We supply pool-care equipment to hotels and owners of large private pools, and want to add a corded robotic pool cleaner.
It will be a mid-priced product, used and looked after by people without training.

1. Scrub and vacuum the floor and walls of pools up to 200 m² and 3 m deep, in one cycle of two hours.
2. Pump 16 m³/h of water through its filter. Hold at least 4 L of dirt, about 2 kg wet, and stop grit of 0.25 mm and larger.
3. Run from our poolside supply box, which has the keys, the timer and the stop. It gives 28 V DC; the robot is rated at 24 V and 200 W. The floating cable is 18 m long and 11 mm across, with two cores of 1.5 mm². It must not wind itself up as the robot turns.
4. Work in chlorinated water of up to 35 °C and stand in full sun between uses. Electrical parts to IP68.
5. Pack, without cable and supply box, into a carton of 600 x 480 x 300 mm inside. Weigh no more than 16 kg without them.
6. Be lifted out by hand while water is still running from it: allow 260 N.
7. Survive being dropped 100 mm onto its front end. Our handling figure for this is 530 N at each point that lands.
8. Let the owner empty the filter from above and change worn brushes without a tool. Other wearing parts of the running gear must be reachable from outside with a screwdriver.
9. Keep fingers away from the pump's impeller when the cleaner is open, to ISO 13857.
10. We expect to sell 20,000 a year. Processes and suppliers are open.

The designer's answer:

## What the pool asks for

Three cases size the robot.

- **On a wall**, only the pump's jet holds it. The outlet has 1,800 mm² of slots, so 16 m³/h leaves at 4.44 L/s / 1,800 mm² = 2.5 m/s and pushes with 4.44 kg/s x 2.5 m/s = 11 N. The robot must therefore weigh almost nothing in water.
- **In the hand**, it is 14.2 kg plus trapped water: 260 N.
- **Dropped**, each front wheel takes 530 N.

At 3 m the water presses on every seal with 0.3 bar.

## One dry box between two filters

The three motors and the board share one sealed box across the middle. The gear motors lie end to end and the pump motor stands above them. One box needs one main gasket and one cable socket.

| Choice | Taken | Alternative, and why it loses |
|---|---|---|
| Filter | Two baskets, 94 mm ahead of and behind the pump | One basket at one end would have to be about 40 mm longer to hold 4 L, and keeps all the dirt off centre |
| Drive | Sprocket amidships, above the gear motor | A motor on the end axle lies 22 mm from the brush axis; motor and brush need 26 + 36.5 = 62.5 mm |
| Brushes | A separate half for each side | One full-width roller, geared to both tracks, ties them together and stops the steering |
| Dry housing | One box | Three housings need three sets of seals and cable entries |

Each basket holds about 2.5 L: 76.6 x 260.6 x 141.5 mm, less the riser and the mesh. Dirt enters through a floor slot and a riser with a rubber flap, and settles beside the riser.

## Tracks that steer and scrub

Each gear motor gives 1.4 N m at 140 rpm. A 12-tooth pinion turns a 34-tooth ring inside the sprocket, so the track gets 1.4 x 34/12 = 4.0 N m, or 74 N at 53.5 mm radius before losses. It runs at 16.6 m/min.

Grip limits the useful pull. On the floor 11 N of jet and 3 N of weight press the robot down; at a friction of 0.5 that is 3.5 N a track, or 0.07 N m at the motor. The rest is reserve for the brushes, the flexing of the rubber and sand in the bushes. The flexing is the largest unknown.

At the motor's 2.7 N m peak, 2.7 / 0.012 = 225 N acts on the pinion's teeth, or 239 N along the pressure line. With 27 mm of overhang from the bearing, the 10 mm shaft sees 239 x 27 / 98 = 66 MPa, or 70 MPa with its torsion, a third of the 205 MPa at which annealed 316 steel yields.

The track passes over the sprocket and under an idler on each side, which keep it round about 155° of the sprocket. The idlers stand 1.5 mm behind the track, less than the 4.5 mm tooth height, so it can't climb out. It is moulded 1% short and has no tensioner.

The same ring gear in each end wheel drives a brush pinion. The brushes turn at 140 rpm, and their tips move at nearly twice the track's speed.

## Water through, water out

The impeller needs about 0.26 N m at 2,800 rpm for 16 m³/h against 0.7 m; its motor gives 0.3 N m. Of the motor's 120 W, 88 W reach the shaft. An aluminium cap between motor and pumped water carries off the other 32 W.

Each shaft leaves the box through two lip seals with grease between them. The box's 4 mm floor spans 66 mm, so 0.3 bar gives 0.5 x 0.03 x (66/4)² = 4.1 MPa.

Two sunk water troughs cool the board from behind. A thermistor stops the motors at 70 °C.

## Almost weightless

Thirteen foam floats fill otherwise idle room in grip, lid, sides, rails, rollers and floor, and on the box. With the dry box they leave the robot an estimated 0.3 kg heavy in water, still to be tested. Vents let the remaining air out.

## Materials and processes at 20,000 a year

This volume pays for moulds, so screw bosses and ribs are formed in the parts.

| Pieces | Material | Process and what it asks |
|---|---|---|
| Body, frames, covers, lid | ASA, for sun | Injection moulding; 3 to 3.5 mm walls, draft, slides for side holes |
| Motor box, its cover, seal caps | PBT-GF30, which takes up little water | Injection moulding; bearing seats bored afterwards |
| Handle arms, pinions, impeller, cable clamp | PA6-GF30 | Injection moulding |
| Wheels, idlers, rails | Acetal | Injection moulding |
| Wheel bushes | HDPE | Injection moulding; one screw each |
| Roller cores and caps | PP-GF30 | Injection moulding; long tapered core |
| Tracks, brush sleeves | EPDM | Pressed; thin fins strip from the mould |
| Baskets, their lids | PP on polyester mesh, water-repellent in the lids | Moulded round the mesh, so it has no loose edge |
| Floats | Closed-cell foam | Moulded; the flat floor float is die-cut |
| Heat cap, roller axles | Aluminium, stainless steel | Turned; the axles are tapped M4 at each end |

Motors, seals, bearings, cable socket and swivel are bought.

## Cable

The cable carries a sealed swivel in a foam float, so turns don't build up. It enters the left flank through a rubber sleeve. A clamp whose ribs bite 1 mm into the jacket takes the pull before the plug. Its 36 m of copper have 0.42 Ω and lose 3.5 V at 8.3 A, which leaves 24.5 V.

## Assembly and service

The motor unit is built and pressure-tested on the bench, then lowered into the body. Rollers go in from below; side frames, wheels, tracks and covers follow from the sides; baskets, lid and handle come last.

The owner folds the handle back, presses the latch, opens the lid and lifts the baskets. Brush sleeves are slit and button onto their cores. Two screws free each side cover.

## Check against the brief

| Need | Verdict |
|---|---|
| 200 m² in two hours | To be tested. 289 mm of brush at 16.6 m/min covers 4.8 m²/min: 42 min for the floor and about as long for 200 m² of wall, without overlap |
| Walls | To be tested with clean baskets, missed with sandy ones. At a friction of 0.5 the jet holds 5.5 N against 3 N, so about 0.4 kg of sand, which weighs 2.5 N under water, uses up the reserve. The controller must therefore do the walls first, while the baskets are nearly empty, which isn't in the model yet; how much sand they take in there has to be tested, and above 0.4 kg a stronger jet is needed |
| 16 m³/h | To be tested |
| 4 L, 2 kg | Met: 5 L |
| Grit of 0.25 mm | Met by the mesh, not shown under the baskets: the mesh is 0.2 mm, in the baskets and in the two air windows of each basket lid. Open air holes of 1.5 mm would let the grit past. The windows are 10 mm across and their mesh is water-repellent: the 18 mm of air under the lid press with only 0.2 kPa, which a bubble needs just to leave a 1.5 mm hole, and the baskets' own mesh, once wet, holds back up to 1.4 kPa; whether air still leaves through the windows' mesh when wet and dirty has to be tested. Each basket stands on a hard shoulder and can rise 0.2 mm, to which tolerances add: it needs a soft seal there |
| 24 V, 200 W | Met at rated load: 8 A for the motors, 192 W, and about 1 W for the electronics. If both tracks stalled at their limit of 2.9 A each, the motors would draw 10.8 A in all, 259 W. The controller therefore holds the two gear motors to 3 A together, which with the pump makes 8 A, or 197 W at the 24.6 V that the cable then leaves, but gives less pull to free two jammed tracks. A braked pump would draw more than its 5 A, so it needs a limit too |
| Cable doesn't wind up | Swivel fitted; its drag is to be tested |
| 35 °C, chlorine, sun, IP68 at 3 m | To be tested; each box is tried at 0.5 bar |
| Carton | Met: 513 x 430 x 268 mm, handle folded forward |
| 16 kg | Met: 14.2 kg |
| 260 N lift | To be tested, above all the single screw in each pivot. The grip sees 130 N x 152 mm / 810 mm³ = 24 MPa, the arm tongues 130 N x 18 mm / 85 mm³ = 28 MPa |
| 100 mm drop | To be tested. 530 N gives 14 MPa at the wheel stub, but half the mass brings 7 J, which takes 13 mm of travel at a steady 530 N. The real peak is probably higher, and has to be worked out from the give of track, wheel and frame; the front must then be cushioned or strengthened to suit |
| Service | Met on tools: filter and brushes need none, and wheels, wheel bushes, tracks and brush pinions only screwdrivers. Missed for the rollers' bushes, which are pressed into the side frames from inside, so that a frame has to come off: their seats must open outward, with a screwed retainer. Circlips on the roller axles would need pliers, so an M4 screw and a 15 mm washer in each axle end hold the brush pinions; the axle turns freely, so a second screwdriver has to hold the far screw, with the wheel off on that side too. Hand forces to be tested |
| Fingers | Met: slots of 3.9 mm and one 4.2 mm centre hole, with the impeller at least 11 mm behind the guards' outer faces. ISO 13857 asks 2 mm for openings up to 4 mm, and up to 6 mm it asks 10 mm for slots and 5 mm for round holes |
| Cost | Not costed |

Some weak spots stay open. The brushes end 65 mm inside each flank, so the edge along a wall is cleaned only nose-on: the buyer has to say if that will do, or they must grow longer. The box's short ends have 90 mm between screws, twice the pitch along its sides, so the flange's lift there has to be worked out before the pressure test. A track that stretches has to be replaced; if tests show that this comes too soon, it needs a tensioner.

design.py (build123d, millimetres) builds the pieces and their assembly, and ends with product, the parts list, where each made piece names the folder of its shop programs. Its other words: bodies: what moves as one, the first standing still; joins: how the copies of a body hold; joints: a tree, each at 0 in the pose drawn; stops: copies that meet at the end of a range; couples: gears, screws, belts and cables; rolls: how it runs on the floor; springs: their two ends; cables: drawn only; order: each copy with the way it comes from, and how far; show: about six seconds of the product at work; along: threaded on before the wire is fixed; limbs: a latch, tab or flap that bends as part of its piece; yearly: how many are made in a year; spec: the ratings, loads, sizes and flows of such a product; drives: what moves each axis; tools: tool points with their payload. Part 1 of 4:

FILE: design.py
import functools
import math

from build123d import *


# The nose points to -x and the left side is at -y. Side pieces are drawn as seen from the left: X rearward, Y up, Z out from the middle plane.
DRAFT = 0.7
SHUT_OFF = 3.5  # lean of the edges along which the halves of a mould close on each other
ROOT_R, CORNER_R = 1, 1.2  # round the inside corners of mouldings: at ribs and bosses, and between the walls of small pieces
RIB_R = 0.75  # the same behind faces that show, where more would leave a sink mark
SCAR_ROOM = 0.8  # relief for the scar of a neighbour's gate
WALL = 3.5  # body and side frames
SKIN = 3  # white shells
PILOT, CLEAR, HEAD, BOSS = 3.4, 4.6, 9, 9  # holes and boss for a 4.2 screw
SMALL_PILOT, SMALL_CLEAR, SMALL_BOSS = 2.3, 3.2, 6.6  # the same for a 2.9 screw

# Running gear
WHEELBASE = 400
TRACK_R, TRACK_BAND, TRACK_WIDTH, TRACK_Y, TRACK_WEB = 55, 3, 30, 185, 4
WHEEL_R, WHEEL_TIP_R, WHEEL_RING_R, WHEEL_TEETH, WHEEL_Y, WHEEL_WIDTH = 40, 44.5, 29.5, 13, 168.5, 33.5
FRONT_WHEEL, REAR_WHEEL = (-WHEELBASE / 2, TRACK_R), (WHEELBASE / 2, TRACK_R)
MODULE, SHIFT, RING_TEETH, PINION_TEETH, BACKLASH = 2, 0.4, 34, 12, 0.3
GEAR_CENTRES = MODULE * (RING_TEETH - PINION_TEETH) / 2
GEAR_RATIO = RING_TEETH / PINION_TEETH
PINION_Y, PINION_WIDTH, PINION_RECESS, PINION_HUB = 169, 10.5, 4, 2.5
UNIT_X, MOTOR_Z = -10, 66  # the pump's axis; the gear motors lie under it
MOTOR = (UNIT_X, MOTOR_Z)
SPROCKET = (UNIT_X, MOTOR_Z + GEAR_CENTRES)
IDLER_R, IDLER_GAP, IDLER_Z = 25, 1.5, 88  # so close behind the track that it can't rise over the sprocket's teeth
FRONT_IDLER, REAR_IDLER = ((UNIT_X + way * (TRACK_R + IDLER_GAP + IDLER_R), IDLER_Z) for way in (-1, 1))
STUBS = [FRONT_WHEEL, FRONT_IDLER, SPROCKET, REAR_IDLER, REAR_WHEEL]
TRACK_SLACK = [(2, 0), (0, 1), (0, -1.5), (0, 1), (-2, 0)]  # the track, of 85 Shore A, is moulded 1% short and stretched on, so it is drawn this far into each wheel
STUB_D, STUB_FLAT, HUB_Y, HUB_LENGTH, BUSH_D, BUSH_FLANGE = 12, 5.1, 181, 18, 17, 2.5
STUB_BASE_D, STUB_BASE_ASIDE, STUB_RIBS = 26, 6.4, (80, 2)  # each stub stands on a wide tube, which is set away from the pinion
LONG_RIB_Z = IDLER_Z + STUB_BASE_ASIDE - STUB_RIBS[0] / 4  # the slanted ribs of the middle stubs end in it
STUB_END = HUB_Y + HUB_LENGTH + 0.3
RAIL_LENGTH, RAIL_Z, RAIL_TOP, RAIL_FACE, RAIL_TEETH, RAIL_PITCH = 304, 15.2, 38, 202.7, 16, 19
RAIL_SCREWS, RAIL_SEAT, RAIL_POCKET, RAIL_VENT_X = [(x, 28.5) for x in (-100, 100)], 171, 12, 128
RAIL_FLOAT_SIZE = (183.5, 17.5, 32)
SIDE_FLOAT = [[(42, 124), (72, 120.5), (91, 114)], [(103, 100)], [(152, 102)], [(171, 110)], [(170, 123), (149, 136.5), (119, 148), (89, 154.5)], [(42, 159.5)]]  # over the track, under the cover's arch
SIDE_FLOAT_THICK, SIDE_FLOAT_PEGS = 33, [(70, 140), (108, 128)]

# Brush rollers
BRUSH_ANGLE = 30  # from straight under the wheel's axis, toward the robot's end
BRUSHES = [(end * (WHEELBASE / 2 + GEAR_CENTRES * math.sin(math.radians(BRUSH_ANGLE))), TRACK_R - GEAR_CENTRES * math.cos(math.radians(BRUSH_ANGLE))) for end in (-1, 1)]
BRUSH_R, BRUSH_ROOT_R, BRUSH_FINS = 36.5, 28, 10  # in passing, each fin reaches 0.5 below the tracks
FIN_ROOT, FIN_TIP, FIN_SLITS, SLIT = 1.3, 1, 5, 1.5  # of 45 Shore A, the fins of both rollers bend under 3 N, a quarter of what presses the robot down
CORE_D, CORE_START, CORE_END, CORE_WALL, CORE_KEYS, KEY_HEIGHT = 46, 2.7, 150, 2.5, 6, 2
CAP_END, FLOOD_D, FLOOD_R, ROLLER_FLOAT_BORE = 12.5, 4, 17, 12
JOURNAL_D, JOURNAL_Y, BUSH_SEAT, HEXAGON = 16, 155, 17.95, 12.4
AXLE_D, AXLE_THREAD, AXLE_WASHER = 8, 12, (15, 1)  # M4 threads, that deep, in its ends; the washers are wider than the brush pinions' hexagons, and keep the pinions on
AXLE_HALF = PINION_Y + PINION_WIDTH - PINION_RECESS + 0.05

# Body
TUB_FRONT, TUB_REAR, TUB_HALF, TUB_BOTTOM, TUB_TOP, NOSE_R, TAIL_R, TUB_DRAFT = -158, 164, 152, 17, 230, 52, 15, 0.6
RIM = [(-200, 172), (-158, 172), (-135, 175), (-103, 184), (-69, 197), (-37, 209), (-4, 219), (40, 226), (86, 229), (131, 228), (157, 225), (179, 221), (215, 213)]
LIP = 3
FLOOR = TUB_BOTTOM + WALL
BASKET_XS, BASKET_Z = (-104, 84), 25
INTAKE = (26, 180)
STRIP_XS, STRIP_SIZE, STRIP_TOP = (-78, 58), (270, 18, 3), 22.5
BULKHEAD, BULKHEAD_X = (2.2, 260, 45), 45  # stiffen the floor under the motor unit
DRAIN_YS, DRAIN_SLOT, DRAIN_PITCH, DRAIN_REACH, DRAIN_SCREW_Y = (-60, 60), (12, 20), 24, 14, 28  # three slots under each flap, that far from its screws
TAIL_DRAIN_X, NOSE_DRAIN_Z, DRAIN_PAD = 151, 43.5, 5  # the flaps' screws; on its handle the robot hangs nose down, and empties there
FLOOR_FLOAT_SIZE, FLOOR_FLOAT_THICK, FLOOR_FLOAT_HOLE, FOOT_BOSS = (86, 286), 10, 14.5, 15
VENT = 3  # lets the air out as the robot sinks
FRAME_SCREWS, FRAME_PEGS = [(-42, 146), (128, 122), (40, 50)], [(-80, 52), (105, 95)]  # under the side cover
PEG_D, PEG_HOLE, PEG_SLOT = 5, 5.2, 6.8  # the front peg stands in a hole, and the rear one in a slot that points to it
COVER_SCREWS, COVER_SLIDE = [(-146, 48), (-68, 130), (24, 147)], 8  # buttons on the side cover slide forward in keyholes, and the screw under the cap locks them
BUTTON_D, BUTTON_NECK, BUTTON_HEAD = 12, 7.4, 2.5
PANEL_SCREWS = [(180, -105), (180, 105), (154, -105), (154, 105)]  # height, across

# Side frame: each point of its outline lies at (x, z) on the body and at (x, z) on the flank
FLANK_Y = 168
FRAME = [
    [(-209, 18, -209, 18.2)],
    [(205, 18, 205, 18.2), (231, 26, 230.5, 26.6), (248, 45, 245, 46), (258, 64, 250, 63), (259, 84, 250, 82), (251, 106, 241, 101), (236, 122, 226, 115), (215, 134, 204, 128), (196, 148, 184, 144), (180, 166, 171, 163), (175, 186, 171, 184), (178, 202, 177, 202)],
    [(178, 217.7, 177, 217.3), (157, 221.7, 157, 221.2), (131, 224.5, 131, 224), (86, 225.5, 86, 224.8), (40, 222.5, 41, 219.5), (-4, 215.5, -2, 210), (-37, 205.5, -33, 197), (-69, 193.5, -62, 182)],
    [(-103, 180.5, -86, 167)],
    [(-103, 152, -80, 152), (-113, 128, -97, 123), (-136, 104, -130, 100), (-168, 93.5, -167, 92.5), (-200, 92, -200, 91.5), (-226, 81, -225.6, 80.6), (-238, 55, -237.5, 55), (-231.5, 27, -231.1, 27.4)],
]
FRAME_RIB_XS = (-126, 78, 153)  # upright ribs behind the flank
STUD, STUD_D, STUD_HEIGHT, STUD_PAD = (-63, 164), 18, 11, (10, 14, 0.5)
WEDGE, WEDGE_RISE = [(-82, 165), (-81, 160), (-72.5, 157), (-72.5, 160)], 1.5  # the facet ahead of the stud
TAIL_LIP = (TUB_REAR + 0.3, 175)
CABLE_D, CABLE_EXIT, GUIDE_SCREW, GUIDE_END, GUIDE_EAR, GUIDE_EAR_R = 11, (166, 204), (140, 171), 192, (-10, 3), 9
CABLE_NOTCH, CABLE_SILL = (136, 166, -143), CABLE_EXIT[1] - 6.5  # from x, to x, and how far in, at its sill
RIB_NOTCH, RIB_NOTCH_Y, RIB_NOTCH_R = (6, CABLE_D + 2), 163, 3  # the left frame's rear rib is cut down under the cable's bend
CLAMP, CLAMP_SLOPE, CLAMP_SPAN, CLAMP_EAR = (78, 191), 15, 26, 4

# Side cover: (x, z, width of the rounded shoulder)
COVER_RIM_Y, COVER_Y, SKIRT_Y, SKIRT_SPAN = 203, 213, 168.6, (-148, 184)
COVER = [
    [(-197, 18, 1.5)], [(199, 18, 1.5)], [(204, 31, 1.5)], [(209, 76, 1.5), (202, 89, 1.5)],
    [(199, 103, 2), (190, 113, 7), (176, 125, 11), (151, 141, 13), (120, 152.5, 14), (89, 159.5, 14), (57, 163.5, 14), (26, 165, 14), (-5, 164, 14), (-36, 159.5, 14), (-68, 152, 14), (-99, 140, 14), (-124, 126.5, 14), (-141, 114.5, 14), (-153, 107.5, 14), (-168, 103.5, 13)],
    [(-194, 102.5, 7)], [(-198, 96, 4)], [(-202, 76, 1.5)], [(-204, 31, 1.5)],
]
LOBE_R, LOBE_RISE = 26, 2
SHOULDER, SHOULDER_STEP = [(-206, 87.5), (-169, 87.5), (-166, 90.5), (-164, 108), (-206, 108)], 0.5  # the sunk facet over the front wheel
CAP, CAP_RADII, CAP_SCREW, CAP_THICK, WELL = (132, 79), (24.5, 27), (132, 94), 2.2, (132, 61)
DISH, DISH_DEPTH = [[(128, 49), (150, 54), (163, 78), (152, 108), (120, 117), (98, 111), (91, 93), (103, 64)]], 1.2
CAP_Y = COVER_Y - DISH_DEPTH - CAP_THICK
WELL_Y = 204.5  # the screws under the cap bear here
CAP_GATE = 4.5  # so far under its screw the cap is gated, on the back

# Lid, outlet and latch
LID_NOSE, LID_TAIL, LID_HALF, LID_LAND, LID_NOSE_R, LID_TAIL_R, LID_TAIL_LEAN = -168, 179, 157, 0.5, 60, 24, 20
CROWN = [(-168, 174.5), (-139, 198.5), (-105, 226), (-88, 237), (-68, 243.5), (-37, 248.5), (-3, 251.5), (48, 253.5), (93, 252.5), (140, 247.5), (179, 240)]
LID_SECTION = [(1, 0), (0.994, 0.2), (0.977, 0.4), (0.938, 0.59), (0.865, 0.76), (0.74, 0.885), (0.54, 0.965), (0.28, 0.995)]  # shares of half width and height
NOSE_PANEL_X, NOSE_PANEL_RISE = -107, 1  # where the raised panel on the lid's slope ends
NOSE_PANEL_SIZE = (40, 110)
HINGE, HINGE_Y, HINGE_R, KNUCKLE, LID_SWING = (173, 213), 106, 5, 4, 118.3  # open, it leans on the folded handle
OUTLET_R, OUTLET_TOP_R, OUTLET_Z, OUTLET_TOP, OUTLET_RIBS, OUTLET_WALL = 59.6, 56.4, 232, 267, 56, 2.2
OUTLET_SCREW_R, OUTLET_SCREW_ANGLES = 68, (-100, -35, 35, 100)
LID_FLOAT_SIZE, LID_FLOAT_X, LID_FLOAT_HOLE, LID_FLOAT_PEGS = (194, 286), -25, 148, [(x, y) for x in (-70, 40) for y in (-100, 100)]
LID_VENTS, LID_RIB_Y = [(62, y) for y in (-14, 0, 14)], 40
GRILLE_SLOT, GRILLE_PITCH = 3, 9  # 1800 mm2 in all: 16 m3/h leave at 2.5 m/s, and press the robot on with 11 N
LATCH, LATCH_HALF, LATCH_SWING, LATCH_WALL = (-162.5, 146), 38, 17, 2.5
LATCH_ROWS = [(-4, -21.5, 18, 38), (10, -21.3, 17.8, 37.7), (15, -21.2, 14, 37), (40.5, -20.8, -2, 33)]  # ahead of the pivot, bottom, top, half width
TAB_X, TAB_THICK, TAB_WIDTH, TONGUE_WIDTH, TONGUE_THICK = -160.1, 2.5, 24, 14, 4
SPRING_Z, SPRING_D, SPRING_WIRE, SPRING_FREE = 135, 10, 1.1, 54

# Rear panel: height, x at its sides, x at its crown
PANEL = [(66, 252, 254), (84, 253, 256), (104, 246, 249.5), (122, 231, 237), (136, 210, 219), (153, 190, 200), (173, 176.5, 187), (187, 174.5, 182.5), (199, 175.5, 181)]
PANEL_HALF, PANEL_CROWN_HALF = 151.7, 125

# Handle: (x, z, width of the rounded shoulder)
PIVOT, HANDLE_FORWARD, HANDLE_BACK = (109, 214), 90, 55
ARM_Y, ARM_FACE, ARM_COVER_Y, ARM_PANEL = 170, 177, 199, 0.6
ARM = [
    [(86, 246), (85.5, 226), (85.5, 208), (91, 196.5), (106, 193), (122, 190), (131, 196.5), (133, 214), (129.5, 228)],
    [(128, 240), (131.5, 266), (139.5, 307), (145.5, 352), (151.5, 409), (154.5, 455)],
    [(154.5, 480.8)],
    [(91.5, 480.8), (91, 450), (92, 409), (93, 352), (92, 295), (89.5, 264)],
]
ARM_COVER = [
    [(101, 235, 4)],
    [(116, 235, 4), (125, 245, 5), (132, 268, 6), (140, 307, 6), (146, 352, 6), (152, 409, 7), (155, 462, 7), (155, 495, 8), (151, 510, 11), (141, 516.5, 15), (126, 517, 17), (111, 512, 17), (100, 502, 17), (95.5, 484, 18), (96.5, 450, 18), (96.5, 409, 17), (95, 352, 16), (93, 295, 14), (91, 262, 12), (93.5, 246, 8)],
]
ARM_SCREWS = [(117, 285), (122, 365), (126, 450)]
STOP_LUG, STOP_LUG_Y, STOP_LUG_CORE = [(119.5, 250), (123.45, 250), (128, 255), (128.5, 262), (118.45, 262)], 161, (123.3, 257.2)
PIVOT_D, PIVOT_FLAT, PIVOT_HEAD, PIVOT_END, DIMPLE = 15, 6.3, 25, 192, (123, 196)
PIVOT_NOTCH, EYE_GROOVE = 1.2, (1, 10, 0.5)
GRIP_X, GRIP_Z = 124, 481
GRIP_TOP = [(31, 0), (30, 16), (26.5, 29), (17, 35), (2, 35.5), (-13, 32), (-26.5, 24.5), (-32.5, 12.5), (-33.5, 0)]
GRIP_BOTTOM = [(31, 0), (28.5, -7), (20, -11.8), (0, -13), (-21, -11.8), (-31, -7), (-33.5, 0)]
GRIP_WAIST = [(0, 0.72), (45, 0.72), (88, 1), (180, 1)]  # from the middle, share of the full section
GRIP_FLARE = [(0, 1), (120, 1), (150, 1.3), (180, 3)]  # the black underside sweeps down into each arm
TONGUE_Z, TONGUE_SIZE, GRIP_SCREW_YS, GRIP_FLOAT_Y, GRIP_FLOAT_SIZE, GRIP_FLOAT_PEGS = 476.5, (30, 4, 30), (-152, -30, 30, 152), 112, (40, 52, 28), 30
ARM_GATE_X, ARM_GATE_WIDTH, GRIP_GATE_X, GRIP_GATE_WIDTH = 15, 10, -25, 5  # from the grip's middle: the gates at the top of each arm and at one end of the grip's underside
GRIP_VENT_Y, GRIP_FLOOD_HOLES = 140, (24, 316)

# Cable float
BUOY, BUOY_SLOPE, BUOY_D, BUOY_LENGTH, BUOY_END_R, BUOY_SEAM = (283, -225, 112), 45, 40, 90, 13, 0.5
SWIVEL_D, SWIVEL_HALF, BUOY_PEGS = 22, 32, (17, 15.5)

# Motor unit, about the pump's axis
BOX_SIZE, BOX_R, BOX_WALL, BOX_BOTTOM, BOX_TOP, BOX_FLANGE = (76, 238), 10, 4, 32, 108, 12
BOX_SCREWS = [(x, y) for x in (-45, 45) for y in (-112, -67, -22, 22, 67, 112)]
BOX_FEET, FOOT_Z = [(x, y) for x in (-22, 22) for y in (-90, 90)], 24.5
GASKET_WIDTH, GASKET_HEIGHT, GROOVE_WIDTH, GROOVE_DEPTH = 2, 2.5, 3, 2
COLLAR_Y, COLLAR_BORE, COLLAR_D, COLLAR_SCREW_R = 134, 57, 65, 38
SEAL_D, INNER_SEAL_D, SEAL_WIDTH, NOSE_D, NOSE_END, CAP_FLANGE = 22, 19, 7, 27, 166, 4
GEAR_MOTOR_D, GEARBOX_LENGTH, CAN_LENGTH, HALL_LENGTH, GEAR_MOTOR_SCREW_R, DRIVE_SHAFT_D, DRIVE_FLAT = 52, 44, 66, 8, 20, 10, 4
SQUARE_PLAY = 0.16  # across the flats, in the drive pinion
ROOF_Z, TOWER_Z, TOWER_SIZE, TOWER_NOSE = 142, 190, (73, 78), 210
HEAT_FLANGE, HEAT_BORE, HEAT_TOP, HEAT_NOSE_D, HEAT_THROAT = (61, 2), 56, 200, 29, 12
HEAT_RING, HEAT_CORD, HEAT_RING_Z, HEAT_GROOVE = 52, 2.5, 196, (52.1, 3.4)
PILOT_SEAT, TEST_PORT_Y = (22.05, 3), -56  # the pump motor's pilot; the box is tried for leaks through the port
PUMP_D, PUMP_LENGTH, PUMP_FLANGE, PUMP_SCREW_R, PUMP_SHAFT_D, PUMP_TIP_D, PUMP_FLAT = 60, 96, 6, 36.5, 8, 6, 2.4
INLET_Z, INLET_SCREW_Y, DUCT_Z, GUARD_Z, DUCT_TOP, DUCT_BORE, DUCT_WALL, DUCT_SCREW_Y = 208, 34, 217, 246, 263.5, 84, 2.5, 49.5
GUARD_PITCH, HOOP = 5.7, 1.8  # no slot over or under the impeller is wider than 4, as ISO 13857 asks so near it
IMPELLER_D, IMPELLER_Z, IMPELLER_HUB, IMPELLER_HEIGHT, BLADES, BLADE_SWEEP, BLADE_RISE, BLADE_THICK = 81, 222, 20, 20, 3, 75, 7.5, 2.4  # sized for 16 m3/h against 0.7 m, at 2800 rpm and 0.26 N m
LEAD_IN, RAMP = 0.5, 30  # chamfer of shaft ends and bores; angle of the ramps that the lip seals pass
BOX_FLOAT_SIZE, BOX_FLOAT_PEGS, BOX_FLOAT_Y = (74, 80, 52), 40, 89  # it leaves the troughs' inner ends open
SOCKET_Y, SOCKET_HOLE, PLUG_Z, PLUG_ANGLE, PLUG_REACH = -86, 21, 173, -70, 28
BOARD_PLUGS, POWER_PITCH = {"J1": (0, -30), "J2": (0, 17), "J3": (-25, 11), "J4": (25, 11)}, 3.96  # from the board's middle; JST VH and XH headers
BOARD_SIZE, BOARD_THICK, BOARD_Y, BOARD_Z, BOARD_HOLES = (62, 74), 1.6, 74, 130, (53, 56)  # its parts face down, out of the open cover
TROUGH_SIZE, TROUGH_R, TROUGH_WALL, TROUGH_PITCH, TROUGH_Y, PASTE = (10, 80), 2, 3, 26, 83, 0.2  # two troughs of water in the cover cool the board, whose bare back lies under them with thermal paste
BRIDGE_X, BRIDGE_Y, BRIDGE_POCKET = 14.5, 13, (5, 1.2)  # the two H-bridges, from the board's middle; the solder of their thermal vias stands in a pocket of paste
POWER_PLUG, DRIVE_PLUG, PIN_LENGTH = (7.9, 8.5, 16.5), (5.8, 14.9, 9.8), 3.5  # mated
POWER_PINS, DRIVE_PINS = ([(way * POWER_PITCH / 2, 0) for way in (-1, 1)], 1.7), ([(0, k * 2.5) for k in range(-2, 3)], 0.95)  # places and holes

# Filters
BASKET_SIZE, BASKET_R, BASKET_HEIGHT, BASKET_FLOOR, BASKET_FLANGE, BAG_THICK = (82, 266), 14, 144, 2.5, 2, 0.5
WINDOW_ROWS, WINDOW_HEIGHT, WINDOW_PITCH, WINDOW_BAR, END_WINDOW, END_BAR = (40, 99), 54, 47, 5, 18, 8
CATCH_DROP, CATCH_WIDTH, CATCH_DEEP = 16, 22, 1  # a lug on each long wall, which a tab of the basket's lid snaps over
CHIMNEY, CHIMNEY_HEIGHT, FLAP_SIZE, FLAP_THICK, FLAP_SCREWS = (31, 185), 38, (48, 196), 1.5, [(22, y) for y in (-70, 0, 70)]
DRAIN_FLAP_SIZE = (32, 84)
BASKET_LID, BASKET_GRIP, BASKET_LIFT = 2.5, 24, 210
AIR_WINDOW, AIR_MESH_D = 10, 14  # in the basket's lid


def lean(height, angle=DRAFT):
    return abs(height) * math.tan(math.radians(angle))


def polar(r, angle, about=(0, 0)):
    return about[0] + r * math.cos(math.radians(angle)), about[1] + r * math.sin(math.radians(angle))


def along(table, x):
    """A smooth curve through the table's rows that never overshoots them."""
    rates = [(b[1] - a[1]) / (b[0] - a[0]) for a, b in zip(table, table[1:])]
    slopes = [rates[0], *(2 * p * q / (p + q) if p * q > 0 else 0 for p, q in zip(rates, rates[1:])), rates[-1]]
    k = max(0, min(sum(row[0] <= x for row in table) - 1, len(rates) - 1))
    step = table[k + 1][0] - table[k][0]
    t = (x - table[k][0]) / step
    return (1 + 2 * t) * (1 - t) ** 2 * table[k][1] + t * (1 - t) ** 2 * step * slopes[k] + t * t * (3 - 2 * t) * table[k + 1][1] + t * t * (t - 1) * step * slopes[k + 1]


def pin(d, z0, z1):
    """A plain cylinder along Z."""
    return Solid.make_cylinder(d / 2, abs(z1 - z0), Plane.XY.offset(min(z0, z1)))


def post(d, root, tip, angle=DRAFT):
    """A drafted boss or cored hole along Z, d across at its tip."""
    return Solid.make_cone(d / 2 + lean(tip - root, angle), d / 2, abs(tip - root), Plane((0, 0, root), x_dir=(1, 0, 0), z_dir=(0, 0, tip - root)))


def pilot(mouth, end, d=PILOT):
    """A deep cored hole for a tapping screw, drafted from its mouth."""
    return post(d + 0.15 - 2 * lean(end - mouth, 0.6), mouth, end, 0.6)


def oblong(size, r, z, grow=0.0):
    wire = Wire.make_rect(size[0] + 2 * grow, size[1] + 2 * grow, Plane.XY.offset(z))
    return wire.fillet_2d(r + grow, wire.vertices()) if r else wire


def slab(size, r, root, tip, angle=DRAFT, grow=0.0):
    """A drafted rib, block or pocket along Z, of that size and corner radius at its tip."""
    return Solid.make_loft([oblong(size, r, root, grow + lean(tip - root, angle)), oblong(size, r, tip, grow)], True)


def section(points):
    """Half of a round piece, as (radius, height); a third size rounds that corner."""
    face = Face(Wire.make_polygon([(r, 0, z) for r, z, *_ in points]))
    for r, z, rounding in (point for point in points if len(point) == 3):
        face = face.fillet_2d(rounding, [face.vertices().sort_by_distance((r, 0, z))[0]])
    return face


def level(part, z):
    """The flat faces at that height."""
    return part.faces().filter_by(Plane.XY).filter_by_position(Axis.Z, z - 0.01, z + 0.01)


def feet(faces):
    """The edges round all that stands free on these faces."""
    return [edge for face in faces for wire in face.inner_wires() for edge in wire.edges()]


def roots(part, z):
    return feet(level(part, z))


def inset(runs, by):
    """An anticlockwise outline moved inward; by(point) gives how far."""
    flat = [p for run in runs for p in run]
    moved = []
    for a, p, b in zip([flat[-1], *flat], flat, [*flat[1:], flat[0]]):
        n, m = (Vector(u[1] - v[1], v[0] - u[0]).normalized() for u, v in ((a, p), (p, b)))
        shift = (n + m) * (by(p) / (1 + n.dot(m)))
        moved.append((p[0] + shift.X, p[1] + shift.Y, *p[2:]))
    moved = iter(moved)
    return [[next(moved) for _ in run] for run in runs]


def outline(runs, z):
    """A closed outline: each run is a line or a spline up to the start of the next."""
    if len(runs) == 1:
        return Wire([Edge.make_spline([Vector(p[0], p[1], z) for p in runs[0]], periodic=True)])
    paths = [[Vector(p[0], p[1], z) for p in (*run, after[0])] for run, after in zip(runs, [*runs[1:], runs[0]])]
    return Wire([Edge.make_line(*path) if len(path) == 2 else Edge.make_spline(path) for path in paths])


def pillow(runs, root, face, wall=0.0):
    """A body on that outline whose edge rounds over from root to its flat face, by each point's shoulder; with wall, the room inside."""
    levels = [(0, 0), (0.3, 0.07), (0.58, 0.26), (0.82, 0.57), (1, 1)]
    return Solid.make_loft([outline(inset(runs, lambda p: wall + share * max(p[2] - 0.45 * wall, 0.6)), root + rise * (face - wall - root)) for rise, share in levels])


def toothed(count, root, tip, foot, land, z):
    """A wheel's outline with straight-sided teeth, foot and land wide."""
    edges = []
    for k in range(count):
        turn = 360 * k / count
        corners = [Vector(*polar(r, turn + way * math.degrees(width / 2 / r)), z) for r, width, way in ((root, foot, -1), (tip, land, -1), (tip, land, 1), (root, foot, 1))]
        edges += [Edge.make_line(a, b) for a, b in zip(corners, corners[1:])]
        edges.append(Edge.make_three_point_arc(corners[-1], (*polar(root, turn + 180 / count), z), (*polar(root, turn + 360 / count - math.degrees(foot / 2 / root)), z)))
    return Wire(edges)


def involute(count, root, tip, grow, z):
    """A spur gear's outline, 20 degrees, shifted; each flank stands grow outside the true one."""
    pressure, pitch = math.radians(20), MODULE * count / 2
    base = pitch * math.cos(pressure)
    unwound = lambda r: math.tan(a := math.acos(min(base / r, 1))) - a
    half = lambda r: math.degrees((math.pi / 2 + 2 * SHIFT * math.tan(pressure)) / count + grow / base + unwound(pitch) - unwound(r))
    radii = [root + (tip - root) * k / 4 for k in range(5)]
    edges = []
    for k in range(count):
        turn = 360 * k / count
        up, down = ([Vector(*polar(r, turn + way * half(r)), z) for r in radii] for way in (-1, 1))
        edges += [Edge.make_spline(up), Edge.make_line(up[-1], down[-1]), Edge.make_spline(down[::-1]), Edge.make_line(down[0], (*polar(root, turn + 360 / count - half(root)), z))]
    return Wire(edges)


def flatted(d, flat, root, tip, angle=0.0):
    """A shaft or bore along Z with a flat at that distance from its axis, toward +X."""
    return (post(d, root, tip, angle) if angle else pin(d, root, tip)) & Pos(flat - d, 0) * slab((2 * d, 2 * d), 0, root, tip, angle)


def squared(d, flat, root, tip):
    """A shaft or bore along Z with four flats at that distance from its axis; they run out in ramps at root."""
    run = 1 / lean(1, RAMP)
    levels = [(d + 1, root - run / 2), (2 * flat, root + run * (d / 2 - flat)), (2 * flat, tip)]
    return pin(d, root, tip) & Solid.make_loft([oblong((size, size), 0, z) for size, z in levels], True)


def across(points, y0, y1):
    """A side profile (x, z) drawn out across the robot."""
    return Solid.extrude(Face(Wire.make_polygon([(x, y0, z) for x, z in points])), (0, y1 - y0, 0))


def beside(side, at=(0, 0), out=0.0, angle=0.0):
    """A place on the left (-1) or right (1) side: Z points outward, and X lies at that angle above the rearward direction."""
    dx, dz = polar(1, angle)
    return Location(Plane((at[0], side * out, at[1]), x_dir=(dx, 0, dz), z_dir=(0, side, 0)))


LEFT = beside(-1)


def facing(origin, way):
    """A place whose Z points that way; its X is up."""
    z = Vector(way).normalized()
    return Location(Plane(origin, x_dir=(1, 0, 0) if abs(z.Z) > 0.99 else Vector(0, 0, 1) - z * z.Z, z_dir=z))


def tub_lean(z):
    return lean(TUB_TOP - z, TUB_DRAFT)


def tub_side(z):
    return TUB_HALF - tub_lean(z)


# The track: its middle line runs clockwise, as seen from the left, over these wheels; a negative radius bears on its back.
TRACK_LINE = TRACK_R - TRACK_BAND / 2
TRACK_WHEELS = [((at[0] + dx, at[1] + dz), -IDLER_R - TRACK_BAND / 2 if at in (FRONT_IDLER, REAR_IDLER) else TRACK_LINE) for at, (dx, dz) in zip(STUBS, TRACK_SLACK)]


@functools.cache
def track_legs():
    """For each wheel: centre, radius, the outward direction where the track meets and leaves it, and the lengths of that arc and of the next straight."""
    leaves, straights = [], []
    for (a, ra), (b, rb) in zip(TRACK_WHEELS, [*TRACK_WHEELS[1:], TRACK_WHEELS[0]]):
        span = math.dist(a, b)
        leaves.append(math.degrees(math.atan2(b[1] - a[1], b[0] - a[0]) - math.asin((ra - rb) / span)) + 90)
        straights.append(math.sqrt(span ** 2 - (ra - rb) ** 2))
    wraps = [math.copysign(((leaves[k - 1] - leaves[k]) * math.copysign(1, r)) % 360, r) for k, (_, r) in enumerate(TRACK_WHEELS)]
    return [(at, r, leave + wrap, leave, math.radians(wrap) * r, straight) for (at, r), leave, wrap, straight in zip(TRACK_WHEELS, leaves, wraps, straights)]


TRACK_LENGTH = sum(leg[4] + leg[5] for leg in track_legs())
TRACK_PITCHES = round(TRACK_LENGTH * WHEEL_TEETH / (2 * math.pi * TRACK_LINE))
TRACK_PITCH = TRACK_LENGTH / TRACK_PITCHES


def track_point(s, depth=0.0):
    """The point that far along the track and that deep inside its middle line, and the outward direction there."""
    s %= TRACK_LENGTH
    for at, r, meet, leave, arc, straight in track_legs():
        if s <= arc:
            return polar(r - depth, meet - math.degrees(s / r), at), meet - math.degrees(s / r)
        if s <= arc + straight + 1e-9:
            return polar(s - arc, leave - 90, polar(r - depth, leave, at)), leave
        s -= arc + straight


def track_loop(depth):
    legs, edges = track_legs(), []
    for (at, r, meet, leave, *_), (after, r_after, *_) in zip(legs, [*legs[1:], legs[0]]):
        edges.append(Edge.make_three_point_arc(*(polar(r - depth, a, at) for a in (meet, (meet + leave) / 2, leave))))
        edges.append(Edge.make_line(polar(r - depth, leave, at), polar(r_after - depth, leave, after)))
    return Wire(edges)


def wheel_angle(at):
    """Where a tooth of that wheel stands, in a gap of the track."""
    k = STUBS.index(at)
    middle = sum(leg[4] + leg[5] for leg in track_legs()[:k]) + track_legs()[k][4] / 2
    return track_point(round(middle / TRACK_PITCH) * TRACK_PITCH)[1]


def pinion_angle(at, wheel):
    toward = math.degrees(math.atan2(at[1] - wheel[1], at[0] - wheel[0]))
    return toward + (wheel_angle(wheel) - toward) * GEAR_RATIO


# ---------------------------------------------------------------- body and covers

def under_rim(drop=0.0):
    """All that lies under the curved joint of body and lid."""
    line = [Vector(x, -300, z - drop) for x, z in RIM]
    corners = [line[-1], Vector(300, -300, line[-1].Z), Vector(300, -300, -100), Vector(-300, -300, -100), Vector(-300, -300, line[0].Z), line[0]]
    return Solid.extrude(Face(Wire([Edge.make_spline(line), *(Edge.make_line(a, b) for a, b in zip(corners, corners[1:]))])), (0, 600, 0))


def plan(front, rear, half, nose_r, tail_r, z):
    wire = Wire.make_polygon([(front, -half, z), (rear, -half, z), (rear, half, z), (front, half, z)])
    wire = wire.fillet_2d(nose_r, wire.vertices().group_by(Axis.X)[0])
    return wire.fillet_2d(tail_r, wire.vertices().group_by(Axis.X)[-1])


def tub(wall=0.0):
    levels = [(z, wall + tub_lean(z)) for z in (TUB_BOTTOM + wall, TUB_TOP + 5)]
    levels[1] = (TUB_TOP + 5, wall - lean(5, TUB_DRAFT))
    solid = Solid.make_loft([plan(TUB_FRONT + d, TUB_REAR - d, TUB_HALF - d, NOSE_R - d, TAIL_R - d, z) for z, d in levels], True)
    return solid.fillet(5 - wall, solid.edges().group_by(Axis.Z)[0])


def tub_notches():
    """Open to the top: for the motor unit's noses, the cable and the lid's tab."""
    slot = across([(UNIT_X - 14.5, MOTOR_Z - 15), (UNIT_X + 14.5, MOTOR_Z - 15), (UNIT_X + 17, TUB_TOP + 10), (UNIT_X - 17, TUB_TOP + 10)], -TUB_HALF - 15, TUB_HALF + 15)
    front, rear, inner = CABLE_NOTCH
    cable = Pos((front + rear) / 2, inner - 12) * slab((rear - front, 24), 2, TUB_TOP + 10, CABLE_SILL, SHUT_OFF)
    tab = Pos(TUB_FRONT - 9.2, 0) * slab((20, TAB_WIDTH + 2), 1, TUB_TOP, RIM[0][1] - 6, 0)
    return [slot, cable, tab]


CLAMP_SCREWS = [polar(way * CLAMP_SPAN / 2, CLAMP_SLOPE + 90, CLAMP) for way in (-1, 1)]
FRAME_BACK = FLANK_Y - WALL
NOSE_DRAINS = [facing((TUB_FRONT + tub_lean(NOSE_DRAIN_Z), y, NOSE_DRAIN_Z), (-1, 0, -lean(1, TUB_DRAFT))) for y in DRAIN_YS]
DRAINS = [Pos(TAIL_DRAIN_X, y, TUB_BOTTOM) * Rot(180, 0, 0) for y in DRAIN_YS] + NOSE_DRAINS  # each lies between its flap's screws, and Z points outward
DRAIN_SCREWS = [(0, way * DRAIN_SCREW_Y) for way in (-1, 1)]


def drain_holes(reach=1):
    slots = [Pos(-DRAIN_REACH, k * DRAIN_PITCH) * slab(DRAIN_SLOT, 2, reach, -WALL - 0.5) for k in (-1, 0, 1)]
    return slots + [Pos(at) * pin(SMALL_PILOT, -WALL - DRAIN_PAD - 0.5, reach) for at in DRAIN_SCREWS]


def make_body():
    with BuildPart() as body:
        add(tub())
        with BuildPart():  # the lip that the lid lies on
            add(Solid.extrude(Face(plan(LID_NOSE + 0.5, TUB_REAR, LID_HALF - 0.5, LID_NOSE_R, 3, 160)), (0, 0, 80)))
            add(under_rim(LIP), mode=Mode.SUBTRACT)
        add(under_rim(), mode=Mode.INTERSECT)
        slot, *notches = tub_notches()
        add(slot, mode=Mode.SUBTRACT)
        nose = RIM[1][1] - LIP
        fillet(body.edges().sort_by_distance((TUB_FRONT, 0, nose))[0], ROOT_R)  # under the lip, from slot to slot
        add(across([(TUB_FRONT + 2, nose - 1.5), (LID_NOSE + 0.6, nose - 1), (LID_NOSE + 0.6, nose + 1), (TUB_FRONT + 2, nose + 1)], -LATCH_HALF - 8, LATCH_HALF + 8))  # over the latch the lip's underside is drafted for a slide
        fillet(body.edges().sort_by_distance((TUB_FRONT, 0, nose - 1.5))[0], ROOT_R)
        with Locations(*[(0, side * (HINGE_Y + way * (KNUCKLE + 0.7))) for side in (-1, 1) for way in (-1, 1)]):  # hinge forks
            profile = [(TUB_REAR - 2, HINGE[1] - 13), (HINGE[0] + 1.5, HINGE[1] - 5), (HINGE[0] + 4.3, HINGE[1] - 2), (HINGE[0] + 4.3, HINGE[1] + 2), (HINGE[0] + 1.5, HINGE[1] + 5), (TUB_REAR - 2, HINGE[1] + 5.3)]
            add(across(profile, -KNUCKLE, KNUCKLE) & facing((0, 0, HINGE[1]), (1, 0, 0)) * slab((60, KNUCKLE - 0.2), 0, TUB_REAR - 3, HINGE[0] + 11, 0.55))
        with Locations(*[facing((0, side * (LATCH_HALF - 5.5), LATCH[1]), (-1, 0, 0)) for side in (-1, 1)]):  # lugs for the latch
            add(slab((10, 4), 1, -TUB_FRONT - 2, -LATCH[0] + 4.5))
        with Locations(*[beside(side, at, angle=90) for side in (-1, 1) for at in FRAME_SCREWS + RAIL_SCREWS]):  # bosses with a gusset, which the side frames are screwed to from outside
            add(post(BOSS, TUB_HALF - 3, FRAME_BACK))
            add(Solid.make_loft([Pos(size / 2, 0) * oblong((size, thick), 0, z) for thick, size, z in ((2.2, 14, TUB_HALF - 3), (1.8, 4, FRAME_BACK - 1))], True))
        fillet(feet(body.faces().filter_by(GeomType.PLANE)), ROOT_R)
        with Locations(facing((0, 0, SPRING_Z), (-1, 0, 0))):  # spigot for the latch's spring
            add(post(7, -TUB_FRONT - 2, -TUB_FRONT + 5))
            add(post(3, -TUB_FRONT + 5, -TUB_FRONT - 1), mode=Mode.SUBTRACT)
        with BuildPart(mode=Mode.SUBTRACT) as room:  # the room, less all that stands on the floor
            add(tub(WALL))
            with Locations(*[(x, 0) for x in BASKET_XS]):
                add([slab(INTAKE, 4, FLOOR - 1, BASKET_Z + 9, grow=2), slab(INTAKE, 4, FLOOR - 1, BASKET_Z, grow=4.5)], mode=Mode.SUBTRACT)  # intake collars; each basket closes on the shoulder
            with Locations(*[(x, 0) for x in STRIP_XS]):
                add(slab((8, STRIP_SIZE[0] + 6), 2, FLOOR - 1, BASKET_Z), mode=Mode.SUBTRACT)  # channels for the suction strips
            with Locations(*[(2 * x - strip, 0) for x, strip in zip(BASKET_XS, STRIP_XS)]):
                add(slab((2, 230), 0, FLOOR - 1, BASKET_Z), mode=Mode.SUBTRACT)  # the baskets stand on these ribs and on the channels
            with Locations(*[(UNIT_X + way * BULKHEAD_X, 0) for way in (-1, 1)]):
                add(slab(BULKHEAD[:2], 0, FLOOR - 1, FLOOR + BULKHEAD[2], 0.55), mode=Mode.SUBTRACT)
            with Locations(*[(UNIT_X + x, y) for x, y in BOX_FEET]):
                add(post(FOOT_BOSS, FLOOR - 1, FOOT_Z + 1.5), mode=Mode.SUBTRACT)
            for y in [y + aside for y in DRAIN_YS for _, aside in DRAIN_SCREWS]:  # for the drain flaps' screws
                add(Pos(TAIL_DRAIN_X, y) * post(SMALL_BOSS, FLOOR - 1, FLOOR + 8), mode=Mode.SUBTRACT)
                add(Pos(TUB_FRONT + tub_lean(NOSE_DRAIN_Z) + WALL, y) * slab((2 * DRAIN_PAD, SMALL_BOSS - 0.6), 0, FLOOR - 1, NOSE_DRAIN_Z + SMALL_BOSS / 2), mode=Mode.SUBTRACT)
            fillet(roots(room, FLOOR), ROOT_R)
            fillet(roots(room, BASKET_Z), 0.7)
        with Locations(*[(x, 0) for x in BASKET_XS]):
            add(slab(INTAKE, 4, TUB_BOTTOM - 1, BASKET_Z + 10), mode=Mode.SUBTRACT)
        with BuildPart(mode=Mode.SUBTRACT) as grooves:
            with Locations(*[(x, 0) for x in STRIP_XS]):
                add(slab((STRIP_SIZE[2] - 0.6, STRIP_SIZE[0] - 0.4), 0, TUB_BOTTOM - 1, STRIP_TOP))
            fillet(level(grooves, STRIP_TOP).edges(), 0.7)
        with Locations(*[(UNIT_X + x, y) for x, y in BOX_FEET]):  # sunk screws and sockets for the motor unit's feet
            add([post(HEAD, TUB_BOTTOM - 1, FOOT_Z - WALL), pin(CLEAR, TUB_BOTTOM, FOOT_Z + 1), post(BOSS + 0.3, FOOT_Z + 2, FOOT_Z, 8)], mode=Mode.SUBTRACT)
        with Locations(*DRAINS):
            add(drain_holes(), mode=Mode.SUBTRACT)
        add([*notches, *(hole for holes in body_holes().values() for hole in holes)], mode=Mode.SUBTRACT)
    return body.part


def body_holes(reach=5):
    """The holes across the draw of the mould, by the way they open."""
    holes, toward = {}, math.degrees(math.atan2(FRAME_PEGS[1][1] - FRAME_PEGS[0][1], FRAME_PEGS[1][0] - FRAME_PEGS[0][0]))
    with BuildPart(mode=Mode.PRIVATE) as slot:
        with BuildSketch():
            SlotOverall(PEG_SLOT, PEG_HOLE)
        extrude(amount=7 + reach)
    for side, way in ((-1, "-Y"), (1, "+Y")):
        holes[way] = [beside(side, at) * pilot(FRAME_BACK, tub_side(at[1]) - 0.5) for at in FRAME_SCREWS + RAIL_SCREWS]
        holes[way] += [beside(side, FRAME_PEGS[0]) * pin(PEG_HOLE, TUB_HALF - 7, TUB_HALF + reach), beside(side, FRAME_PEGS[1], TUB_HALF - 7, toward) * slot.part.solid()]
        holes[way] += [beside(side, HINGE) * pin(3.92, HINGE_Y - 8, TUB_HALF + reach), beside(side, LATCH) * pin(2.92, LATCH_HALF - 9, TUB_HALF + reach)]
    holes["-Y"][:0] = [LEFT * Pos(at) * pin(CLEAR, TUB_HALF - 7, TUB_HALF + reach) for at in CLAMP_SCREWS]
    holes["+X"] = [facing((0, y, z), (1, 0, 0)) * pin(CLEAR, TUB_REAR - 6, TUB_REAR + reach) for z, y in PANEL_SCREWS]
    return holes


def flank(wall=0.0, past=0.0):
    """The side frame's outer form, or the room inside it."""
    depth, levels = FLANK_Y - TUB_HALF, []
    for z in (TUB_HALF + 0.1 - past, FLANK_Y - wall):
        t = (z - TUB_HALF) / depth
        runs = [[(x + (u - x) * t, y + (v - y) * t, min(math.hypot(1, math.hypot(u - x, v - y) / depth), 1.4)) for x, y, u, v in run] for run in FRAME]
        levels.append(outline(inset(runs, lambda p: wall * p[2]), z))
    return Solid.make_loft(levels, True)


def slot_fence():
    """Ribs that stand round the body's slot, so that the pump draws no water through it."""
    bottom, tall, back = MOTOR_Z - 22, 200, FLANK_Y - WALL + 1
    return Pos(UNIT_X, bottom + tall / 2) * (slab((41.8, tall), 0, back, TUB_HALF - 3) - slab((38.6, tall - 3.2), 0, TUB_HALF - 3, back + 0.1))


STUB_AWAYS = (90 - BRUSH_ANGLE, 90, 90, 90, 90 + BRUSH_ANGLE)
STUB_BASES = [Pos(polar(STUB_BASE_ASIDE, away, at)) * Rot(0, 0, away) for at, away in zip(STUBS, STUB_AWAYS)]


def frame_lip(front, rear):
    """It carries the body's lip on where that is cut away or ends."""
    corners = [[(x, along(RIM, x) - drop)] for x, drop in ((front, 6.2), (rear, 6.2), (rear, 0.25), (front, 0.25))]
    return Solid.make_loft([outline(inset(corners, lambda p: lean(z - TUB_HALF, 1)), z) for z in (TUB_HALF + 0.1, LID_HALF - LID_LAND)], True)


def keyhole():
    """A button passes at its rear end, and the button's neck slides forward."""
    return [Pos(COVER_SLIDE, 0) * post(BUTTON_D + 0.6, FRAME_BACK - 1, FLANK_Y), post(BUTTON_NECK + 0.4, FRAME_BACK - 1, FLANK_Y), Pos(COVER_SLIDE / 2, 0) * slab((COVER_SLIDE, BUTTON_NECK + 0.3), 0, FRAME_BACK - 1, FLANK_Y)]

@functools.cache
def side_frame():
    back = FLANK_Y - WALL + 1
    with BuildPart() as frame:
        add(flank())
        with BuildPart(mode=Mode.SUBTRACT) as room:  # the room, less ribs, collars and bosses
            add(flank(WALL, 1))
            with Locations(*[(x, 110) for x in FRAME_RIB_XS]):
                add(slab((1.8, 260), 0, back, TUB_HALF + 2), mode=Mode.SUBTRACT)
            with Locations((0, LONG_RIB_Z)):
                add(slab((540, STUB_RIBS[1]), 0, back, TUB_HALF + 2), mode=Mode.SUBTRACT)
            with Locations(*[(base.position.X, LONG_RIB_Z - 2) for base in (STUB_BASES[0], STUB_BASES[-1])]):  # these tie the end wheels' tubes to it
                add(slab((14, 3), 0, back, TUB_HALF + 2), mode=Mode.SUBTRACT)
            with Locations(*STUB_BASES):
                add([post(STUB_BASE_D - 0.6, back, TUB_HALF + 2), *(Rot(0, 0, turn) * slab(STUB_RIBS, 0, back, TUB_HALF + 2) for turn in (0, 60, 120))], mode=Mode.SUBTRACT)
            with Locations(*BRUSHES):
                add(post(JOURNAL_D + 7.5, back, JOURNAL_Y + 1), mode=Mode.SUBTRACT)
            with Locations(MOTOR):
                add(post(NOSE_D + 5.5, back, JOURNAL_Y + 1), mode=Mode.SUBTRACT)
            with Locations(STUD, PIVOT):
                add(post(BOSS, back, TUB_HALF + 0.6), mode=Mode.SUBTRACT)
            with Locations(PIVOT):
                add(post(PIVOT_D + 5, back, FLANK_Y - 5), mode=Mode.SUBTRACT)
            add(slot_fence().solid().split(Plane.XY.offset(TUB_HALF + 2)), mode=Mode.SUBTRACT)
            fillet(level(room, FRAME_BACK).edges(), ROOT_R)
        add((slot_fence() & flank(1.5, 4)) - LEFT.inverse() * tub(-0.1))
        add([frame_lip(UNIT_X - 16.3, UNIT_X + 16.3), frame_lip(*TAIL_LIP)])
        with BuildSketch(Plane.XY.offset(FLANK_Y)):
            Polygon(*WEDGE, align=None)
        extrude(amount=WEDGE_RISE, taper=25)
        with BuildSketch(Plane.XY.offset(FLANK_Y)), Locations(STUD):
            Rectangle(*STUD_PAD[:2], align=(Align.CENTER, Align.MAX))
            Circle(STUD_D / 2 + 0.3, mode=Mode.SUBTRACT)
        extrude(amount=STUD_PAD[2])
        for x, z in FRAME_PEGS:
            add(Pos(x, z) * post(PEG_D, back, tub_side(z) - 2.5))
        r, top, bottom = STUB_BASE_D / 2, HUB_Y - 0.3, TUB_HALF + 1
        foot = r + lean(top - FLANK_Y)
        tube = section([(0, back), (foot + 2 * ROOT_R, back), (foot + 2 * ROOT_R, FLANK_Y), (foot, FLANK_Y, ROOT_R), (r, top), (0, top)])
        hollow = section([(0, bottom), (r - WALL + lean(top - WALL - bottom), bottom), (r - WALL, top - WALL, WALL / 2), (0, top - WALL)])
        with Locations(*STUB_BASES):
            add(Solid.revolve(tube, 360, Axis.Z))
            add(Solid.revolve(hollow, 360, Axis.Z), mode=Mode.SUBTRACT)
        with Locations(*STUBS):  # wheel stubs with a flat for the bush
            add(flatted(STUB_D, STUB_FLAT, HUB_Y - 1, STUB_END, 0.6))
            add([post(5.4, TUB_HALF + 1, HUB_Y + 0.3), pilot(STUB_END, STUB_END - 16)], mode=Mode.SUBTRACT)
        with Locations(*SIDE_FLOAT_PEGS):
            add(post(4, back, FLANK_Y + 20))
        with Locations(WELL):  # post for the screw under the side cap
            add(post(BOSS + 1, back, WELL_Y - 2.5))
            add([post(4.6, back - 2, WELL_Y - 21), pilot(WELL_Y, WELL_Y - 18)], mode=Mode.SUBTRACT)
        with Locations(*FRAME_SCREWS, *RAIL_SCREWS):
            add(pin(CLEAR, FRAME_BACK, FLANK_Y), mode=Mode.SUBTRACT)
        with Locations(*COVER_SCREWS):
            add(keyhole(), mode=Mode.SUBTRACT)
        with Locations(*BRUSHES):  # reamed seats for flanged bushes 16 x 18
            add([pin(BUSH_SEAT, TUB_HALF, FLANK_Y), post(JOURNAL_D + 8.4, TUB_HALF, JOURNAL_Y + 1)], mode=Mode.SUBTRACT)
        with Locations(MOTOR):  # the motor unit's nose centres the frame
            add(post(NOSE_D + 0.2, TUB_HALF, FLANK_Y), mode=Mode.SUBTRACT)
        with Locations(STUD, PIVOT):
            add(pin(PILOT, TUB_HALF, FLANK_Y), mode=Mode.SUBTRACT)
        with Locations(PIVOT):
            add(flatted(PIVOT_D + 0.15, PIVOT_FLAT + 0.1, FLANK_Y - 2.5, FLANK_Y), mode=Mode.SUBTRACT)
        with Locations((0, FRAME[0][0][1] + 0.3, TUB_HALF + 1.5)):  # pad for the gate
            Box(14, 1, 2.8)
    return frame.part


def cable_slot():
    """Behind the guide and open to the top, so that the cable lifts out with its plug on"""
    return Pos(0, 12) * slab((CABLE_D + 0.4, 24), 0, FLANK_Y + 1, TUB_HALF)


def cable_slot_core(past=0.0):
    """The core's share of that slot: it closes on the cavity on a slant through the wall, and its sides are drafted its own way"""
    levels = []
    for z, drop in ((TUB_HALF, 4.3), (FRAME_BACK, 6.3)):
        front, rear = (CABLE_EXIT[0] + way * (CABLE_D / 2 + 0.4 + past + lean(FRAME_BACK - z)) for way in (-1, 1))
        levels.append(Wire.make_polygon([(front, CABLE_EXIT[1], z), (rear, CABLE_EXIT[1], z), *((x, along(RIM, x) - drop, z) for x in (rear, front))]))
    return Solid.make_loft(levels, True)


def rib_notch():
    """The cable's way through the rear rib"""
    notch = slab(RIB_NOTCH, 0, TUB_HALF + 1, RIB_NOTCH_Y, SHUT_OFF)
    return notch.fillet(RIB_NOTCH_R, notch.edges().filter_by(Axis.X).group_by(Axis.Z)[-1])


def make_left_frame():
    with BuildPart() as frame:
        add([side_frame(), frame_lip(CABLE_NOTCH[0] + 0.2 - lean(along(RIM, CABLE_NOTCH[0]) - 2 * LIP - CABLE_SILL, SHUT_OFF), CABLE_EXIT[0])])
        with Locations(GUIDE_SCREW):
            add(post(BOSS, FLANK_Y - 1, TUB_HALF + 0.6))
            add(pin(PILOT, TUB_HALF, FLANK_Y), mode=Mode.SUBTRACT)
        for x, z in CLAMP_SCREWS:
            add(Pos(x, z) * post(BOSS, FLANK_Y - WALL + 1, tub_side(z) + 0.02))
            add(Pos(x, z) * pilot(TUB_HALF - 1, FLANK_Y - 2.5), mode=Mode.SUBTRACT)
        with Locations(CABLE_EXIT):
            add(pin(CABLE_D + 5, FLANK_Y - WALL - 0.5, FLANK_Y), mode=Mode.SUBTRACT)
            add(cable_slot(), mode=Mode.SUBTRACT)
        add(cable_slot_core(), mode=Mode.SUBTRACT)
        with Locations((FRAME_RIB_XS[-1], CABLE_EXIT[1])):
            add(rib_notch(), mode=Mode.SUBTRACT)
    return frame.part


def make_right_frame():
    with BuildPart() as frame:
        add(side_frame())
        mirror(about=Plane.XY, mode=Mode.REPLACE)
    return frame.part


def cover_form(wall=0.0):
    """The side cover's outer form, or the room inside it."""
    root = SKIRT_Y - bool(wall)
    skirt = Solid.make_loft([outline(inset(COVER, lambda p: wall - lean(COVER_RIM_Y - root)), root), outline(inset(COVER, lambda p: wall), COVER_RIM_Y)], True)
    r, top = LOBE_R - wall, COVER_Y + LOBE_RISE - wall
    lobe = Solid.revolve(section([(0, COVER_RIM_Y - 2), (r + 0.3, COVER_RIM_Y - 2), (r, top - LOBE_RISE - 0.3), (r - 2.5, top), (0, top)]), 360, Axis.Z)
    low = COVER_Y - wall - DISH_DEPTH
    dish = Solid.make_loft([outline(inset(DISH, lambda p: 3), low), outline(inset(DISH, lambda p: -3), low + 2 * DISH_DEPTH)], True)
    return skirt.fuse(pillow(COVER, COVER_RIM_Y, COVER_Y, wall), Pos(FRONT_WHEEL) * lobe, Pos(REAR_WHEEL) * lobe) - dish


def cover_relief(top=COVER_RIM_Y):
    """Where the track and wheels run, the cover has no skirt."""
    front, rear = SKIRT_SPAN
    corners = [[(-300, -50)], [(300, -50)], [(300, 220)], [(rear, 220)], [(rear, 97)], [(front, 97)], [(front, 220)], [(-300, 220)]]
    return Solid.make_loft([outline(inset(corners, lambda p: -lean(top - SKIRT_Y + 5, SHUT_OFF)), SKIRT_Y - 5), outline(corners, top)], True)


def oval(grow, root, tip):
    return Solid.make_loft([Wire([Edge.make_ellipse(*(r + g for r in CAP_RADII), Plane.XY.offset(z))]) for z, g in ((root, grow + lean(tip - root, 2)), (tip, grow))], True)


@functools.cache
def side_cover():
    with BuildPart() as cover:
        add(cover_form())
        with BuildPart(mode=Mode.SUBTRACT) as room:
            add(cover_form(SKIN))
            fillet(level(room, COVER_Y - SKIN).edges().sort_by(Axis.Y)[0], CORNER_R)
        add(cover_relief(), mode=Mode.SUBTRACT)
        add(Solid.extrude(Face(Wire.make_polygon([(*at, COVER_RIM_Y + 2) for at in SHOULDER])), (0, 0, COVER_Y)) - Pos(0, 0, -SHOULDER_STEP) * cover_form(), mode=Mode.SUBTRACT)
        with Locations(CAP):  # the cap's recess
            add(oval(2.6, COVER_Y - SKIN, CAP_Y - 2.3))
            add(oval(0.4, COVER_Y, CAP_Y), mode=Mode.SUBTRACT)
        with Locations(*COVER_SCREWS):  # posts for the buttons, whose fins bear on the flank
            add([post(BOSS - 0.6, COVER_Y - SKIN + 1, FLANK_Y), slab((1.2, 14), 0, COVER_Y - SKIN + 1, FLANK_Y, 0.5)])
            add([post(CLEAR, FLANK_Y, FLANK_Y + 4), pilot(FLANK_Y + 4, COVER_Y - 4.5)], mode=Mode.SUBTRACT)
        with Locations(WELL):
            add(post(HEAD + 4.6, CAP_Y - 1, WELL_Y - 2.5))
            add([post(HEAD, CAP_Y + 1, WELL_Y), pin(CLEAR, WELL_Y - 3, WELL_Y)], mode=Mode.SUBTRACT)
        with Locations(CAP_SCREW):
            add([post(18.6, CAP_Y - 1, WELL_Y - 3), post(SMALL_BOSS, WELL_Y - 2, WELL_Y - 12)])
            add([post(14.6, CAP_Y + 0.01, WELL_Y - 0.8), pin(SMALL_PILOT, WELL_Y - 10, WELL_Y)], mode=Mode.SUBTRACT)
            with Locations((0, -CAP_GATE)):  # clears the gate's scar on the cap
                add(post(4, WELL_Y, WELL_Y - 0.8 - SCAR_ROOM, 10), mode=Mode.SUBTRACT)
    return cover.part


def make_left_cover():
    return side_cover()


def make_right_cover():
    with BuildPart() as cover:
        add(side_cover())
        mirror(about=Plane.XY, mode=Mode.REPLACE)
    return cover.part


BUTTON_SEAT = FRAME_BACK - 0.1 - BUTTON_HEAD  # its screw's head bears here


def make_cover_button():
    with BuildPart() as button:
        revolve(section([(CLEAR / 2, 0), (BUTTON_D / 2, 0), (BUTTON_D / 2, BUTTON_HEAD - LEAD_IN), (BUTTON_D / 2 - LEAD_IN, BUTTON_HEAD), (BUTTON_NECK / 2, BUTTON_HEAD), (BUTTON_NECK / 2 - 0.05, FLANK_Y - BUTTON_SEAT), (CLEAR / 2, FLANK_Y - BUTTON_SEAT)]), Axis.Z)
    return button.part


CAP_SEAT = WELL_Y + 1.2 - CAP_Y  # its screw's head bears here


def make_side_cap():
    with BuildPart() as cap:
        add(oval(0, 0, CAP_THICK))
        with Locations((0, CAP_SCREW[1] - CAP[1])):
            add(post(14.1, 0.5, CAP_SEAT - 2))
            add([post(10.4, CAP_THICK, CAP_SEAT, 3), pin(SMALL_CLEAR, CAP_SEAT - 3, 0)], mode=Mode.SUBTRACT)
    return cap.part


def lid_form(wall=0.0):
    """The lid's dome, or the room under it, reaching a little below the rim."""
    nose_r, tail_r = LID_NOSE_R - wall, LID_TAIL_R - wall
    nose, tail = LID_NOSE + LID_NOSE_R - 1, LID_TAIL - LID_TAIL_R + 5
    rows = [(nose - nose_r * math.cos(a), LID_HALF - LID_NOSE_R + nose_r * math.sin(a)) for a in map(math.radians, range(12, 90, 13))]
    rows += [(nose + (tail - nose) * k / 18, LID_HALF - wall) for k in range(19)]
    rows += [(tail + tail_r * math.sin(a), LID_HALF - LID_TAIL_R + tail_r * math.cos(a)) for a in map(math.radians, (30, 60))]
    shares = [*LID_SECTION, (0, 1), *[(-w, h) for w, h in LID_SECTION[::-1]]]
    sections = []
    for x, half in rows:
        top = along(CROWN, x) - wall * math.hypot(1, along(CROWN, x + 0.5) - along(CROWN, x - 0.5))
        base = along(RIM, x) - 1.5 - wall
        points = [Vector(x, half * w, base + (top - base) * h) for w, h in shares]
        sections.append(Wire([Edge.make_spline(points, parameters=list(range(len(points)))), Edge.make_line(points[-1], points[0])]))
    back = Plane((LID_TAIL - wall, 0, along(RIM, LID_TAIL)), z_dir=(math.cos(math.radians(LID_TAIL_LEAN)), 0, math.sin(math.radians(LID_TAIL_LEAN))))
    return Solid.make_loft(sections).split(back, Keep.BOTTOM)


OUTLET_SCREWS = [polar(OUTLET_SCREW_R, a) for a in OUTLET_SCREW_ANGLES]
TONGUE_BOTTOM = LATCH[1] + LATCH_ROWS[0][2] - TONGUE_THICK
LID_FLOAT_Z = BASKET_Z + BASKET_HEIGHT + BASKET_LID + BASKET_GRIP + 0.2  # the float holds the front basket down, and two ribs the rear one


def lid_holes(reach=0):
    """The holes across the draw of the mould, by the way they open."""
    holes = {way: [beside(side, HINGE) * pin(4.2, HINGE_Y - 3, HINGE_Y + 3 + reach)] for side, way in ((-1, "-Y"), (1, "+Y"))}
    holes["-X"] = [across([(x, z) for x, z in ((TAB_X - 1 - reach, TONGUE_BOTTOM - 0.5), (TAB_X + 4, TONGUE_BOTTOM - 0.5), (TAB_X + 4, TONGUE_BOTTOM + 5.5), (TAB_X - 1 - reach, TONGUE_BOTTOM + 5.5))], -TONGUE_WIDTH / 2 - 0.7, TONGUE_WIDTH / 2 + 0.7)]
    return holes
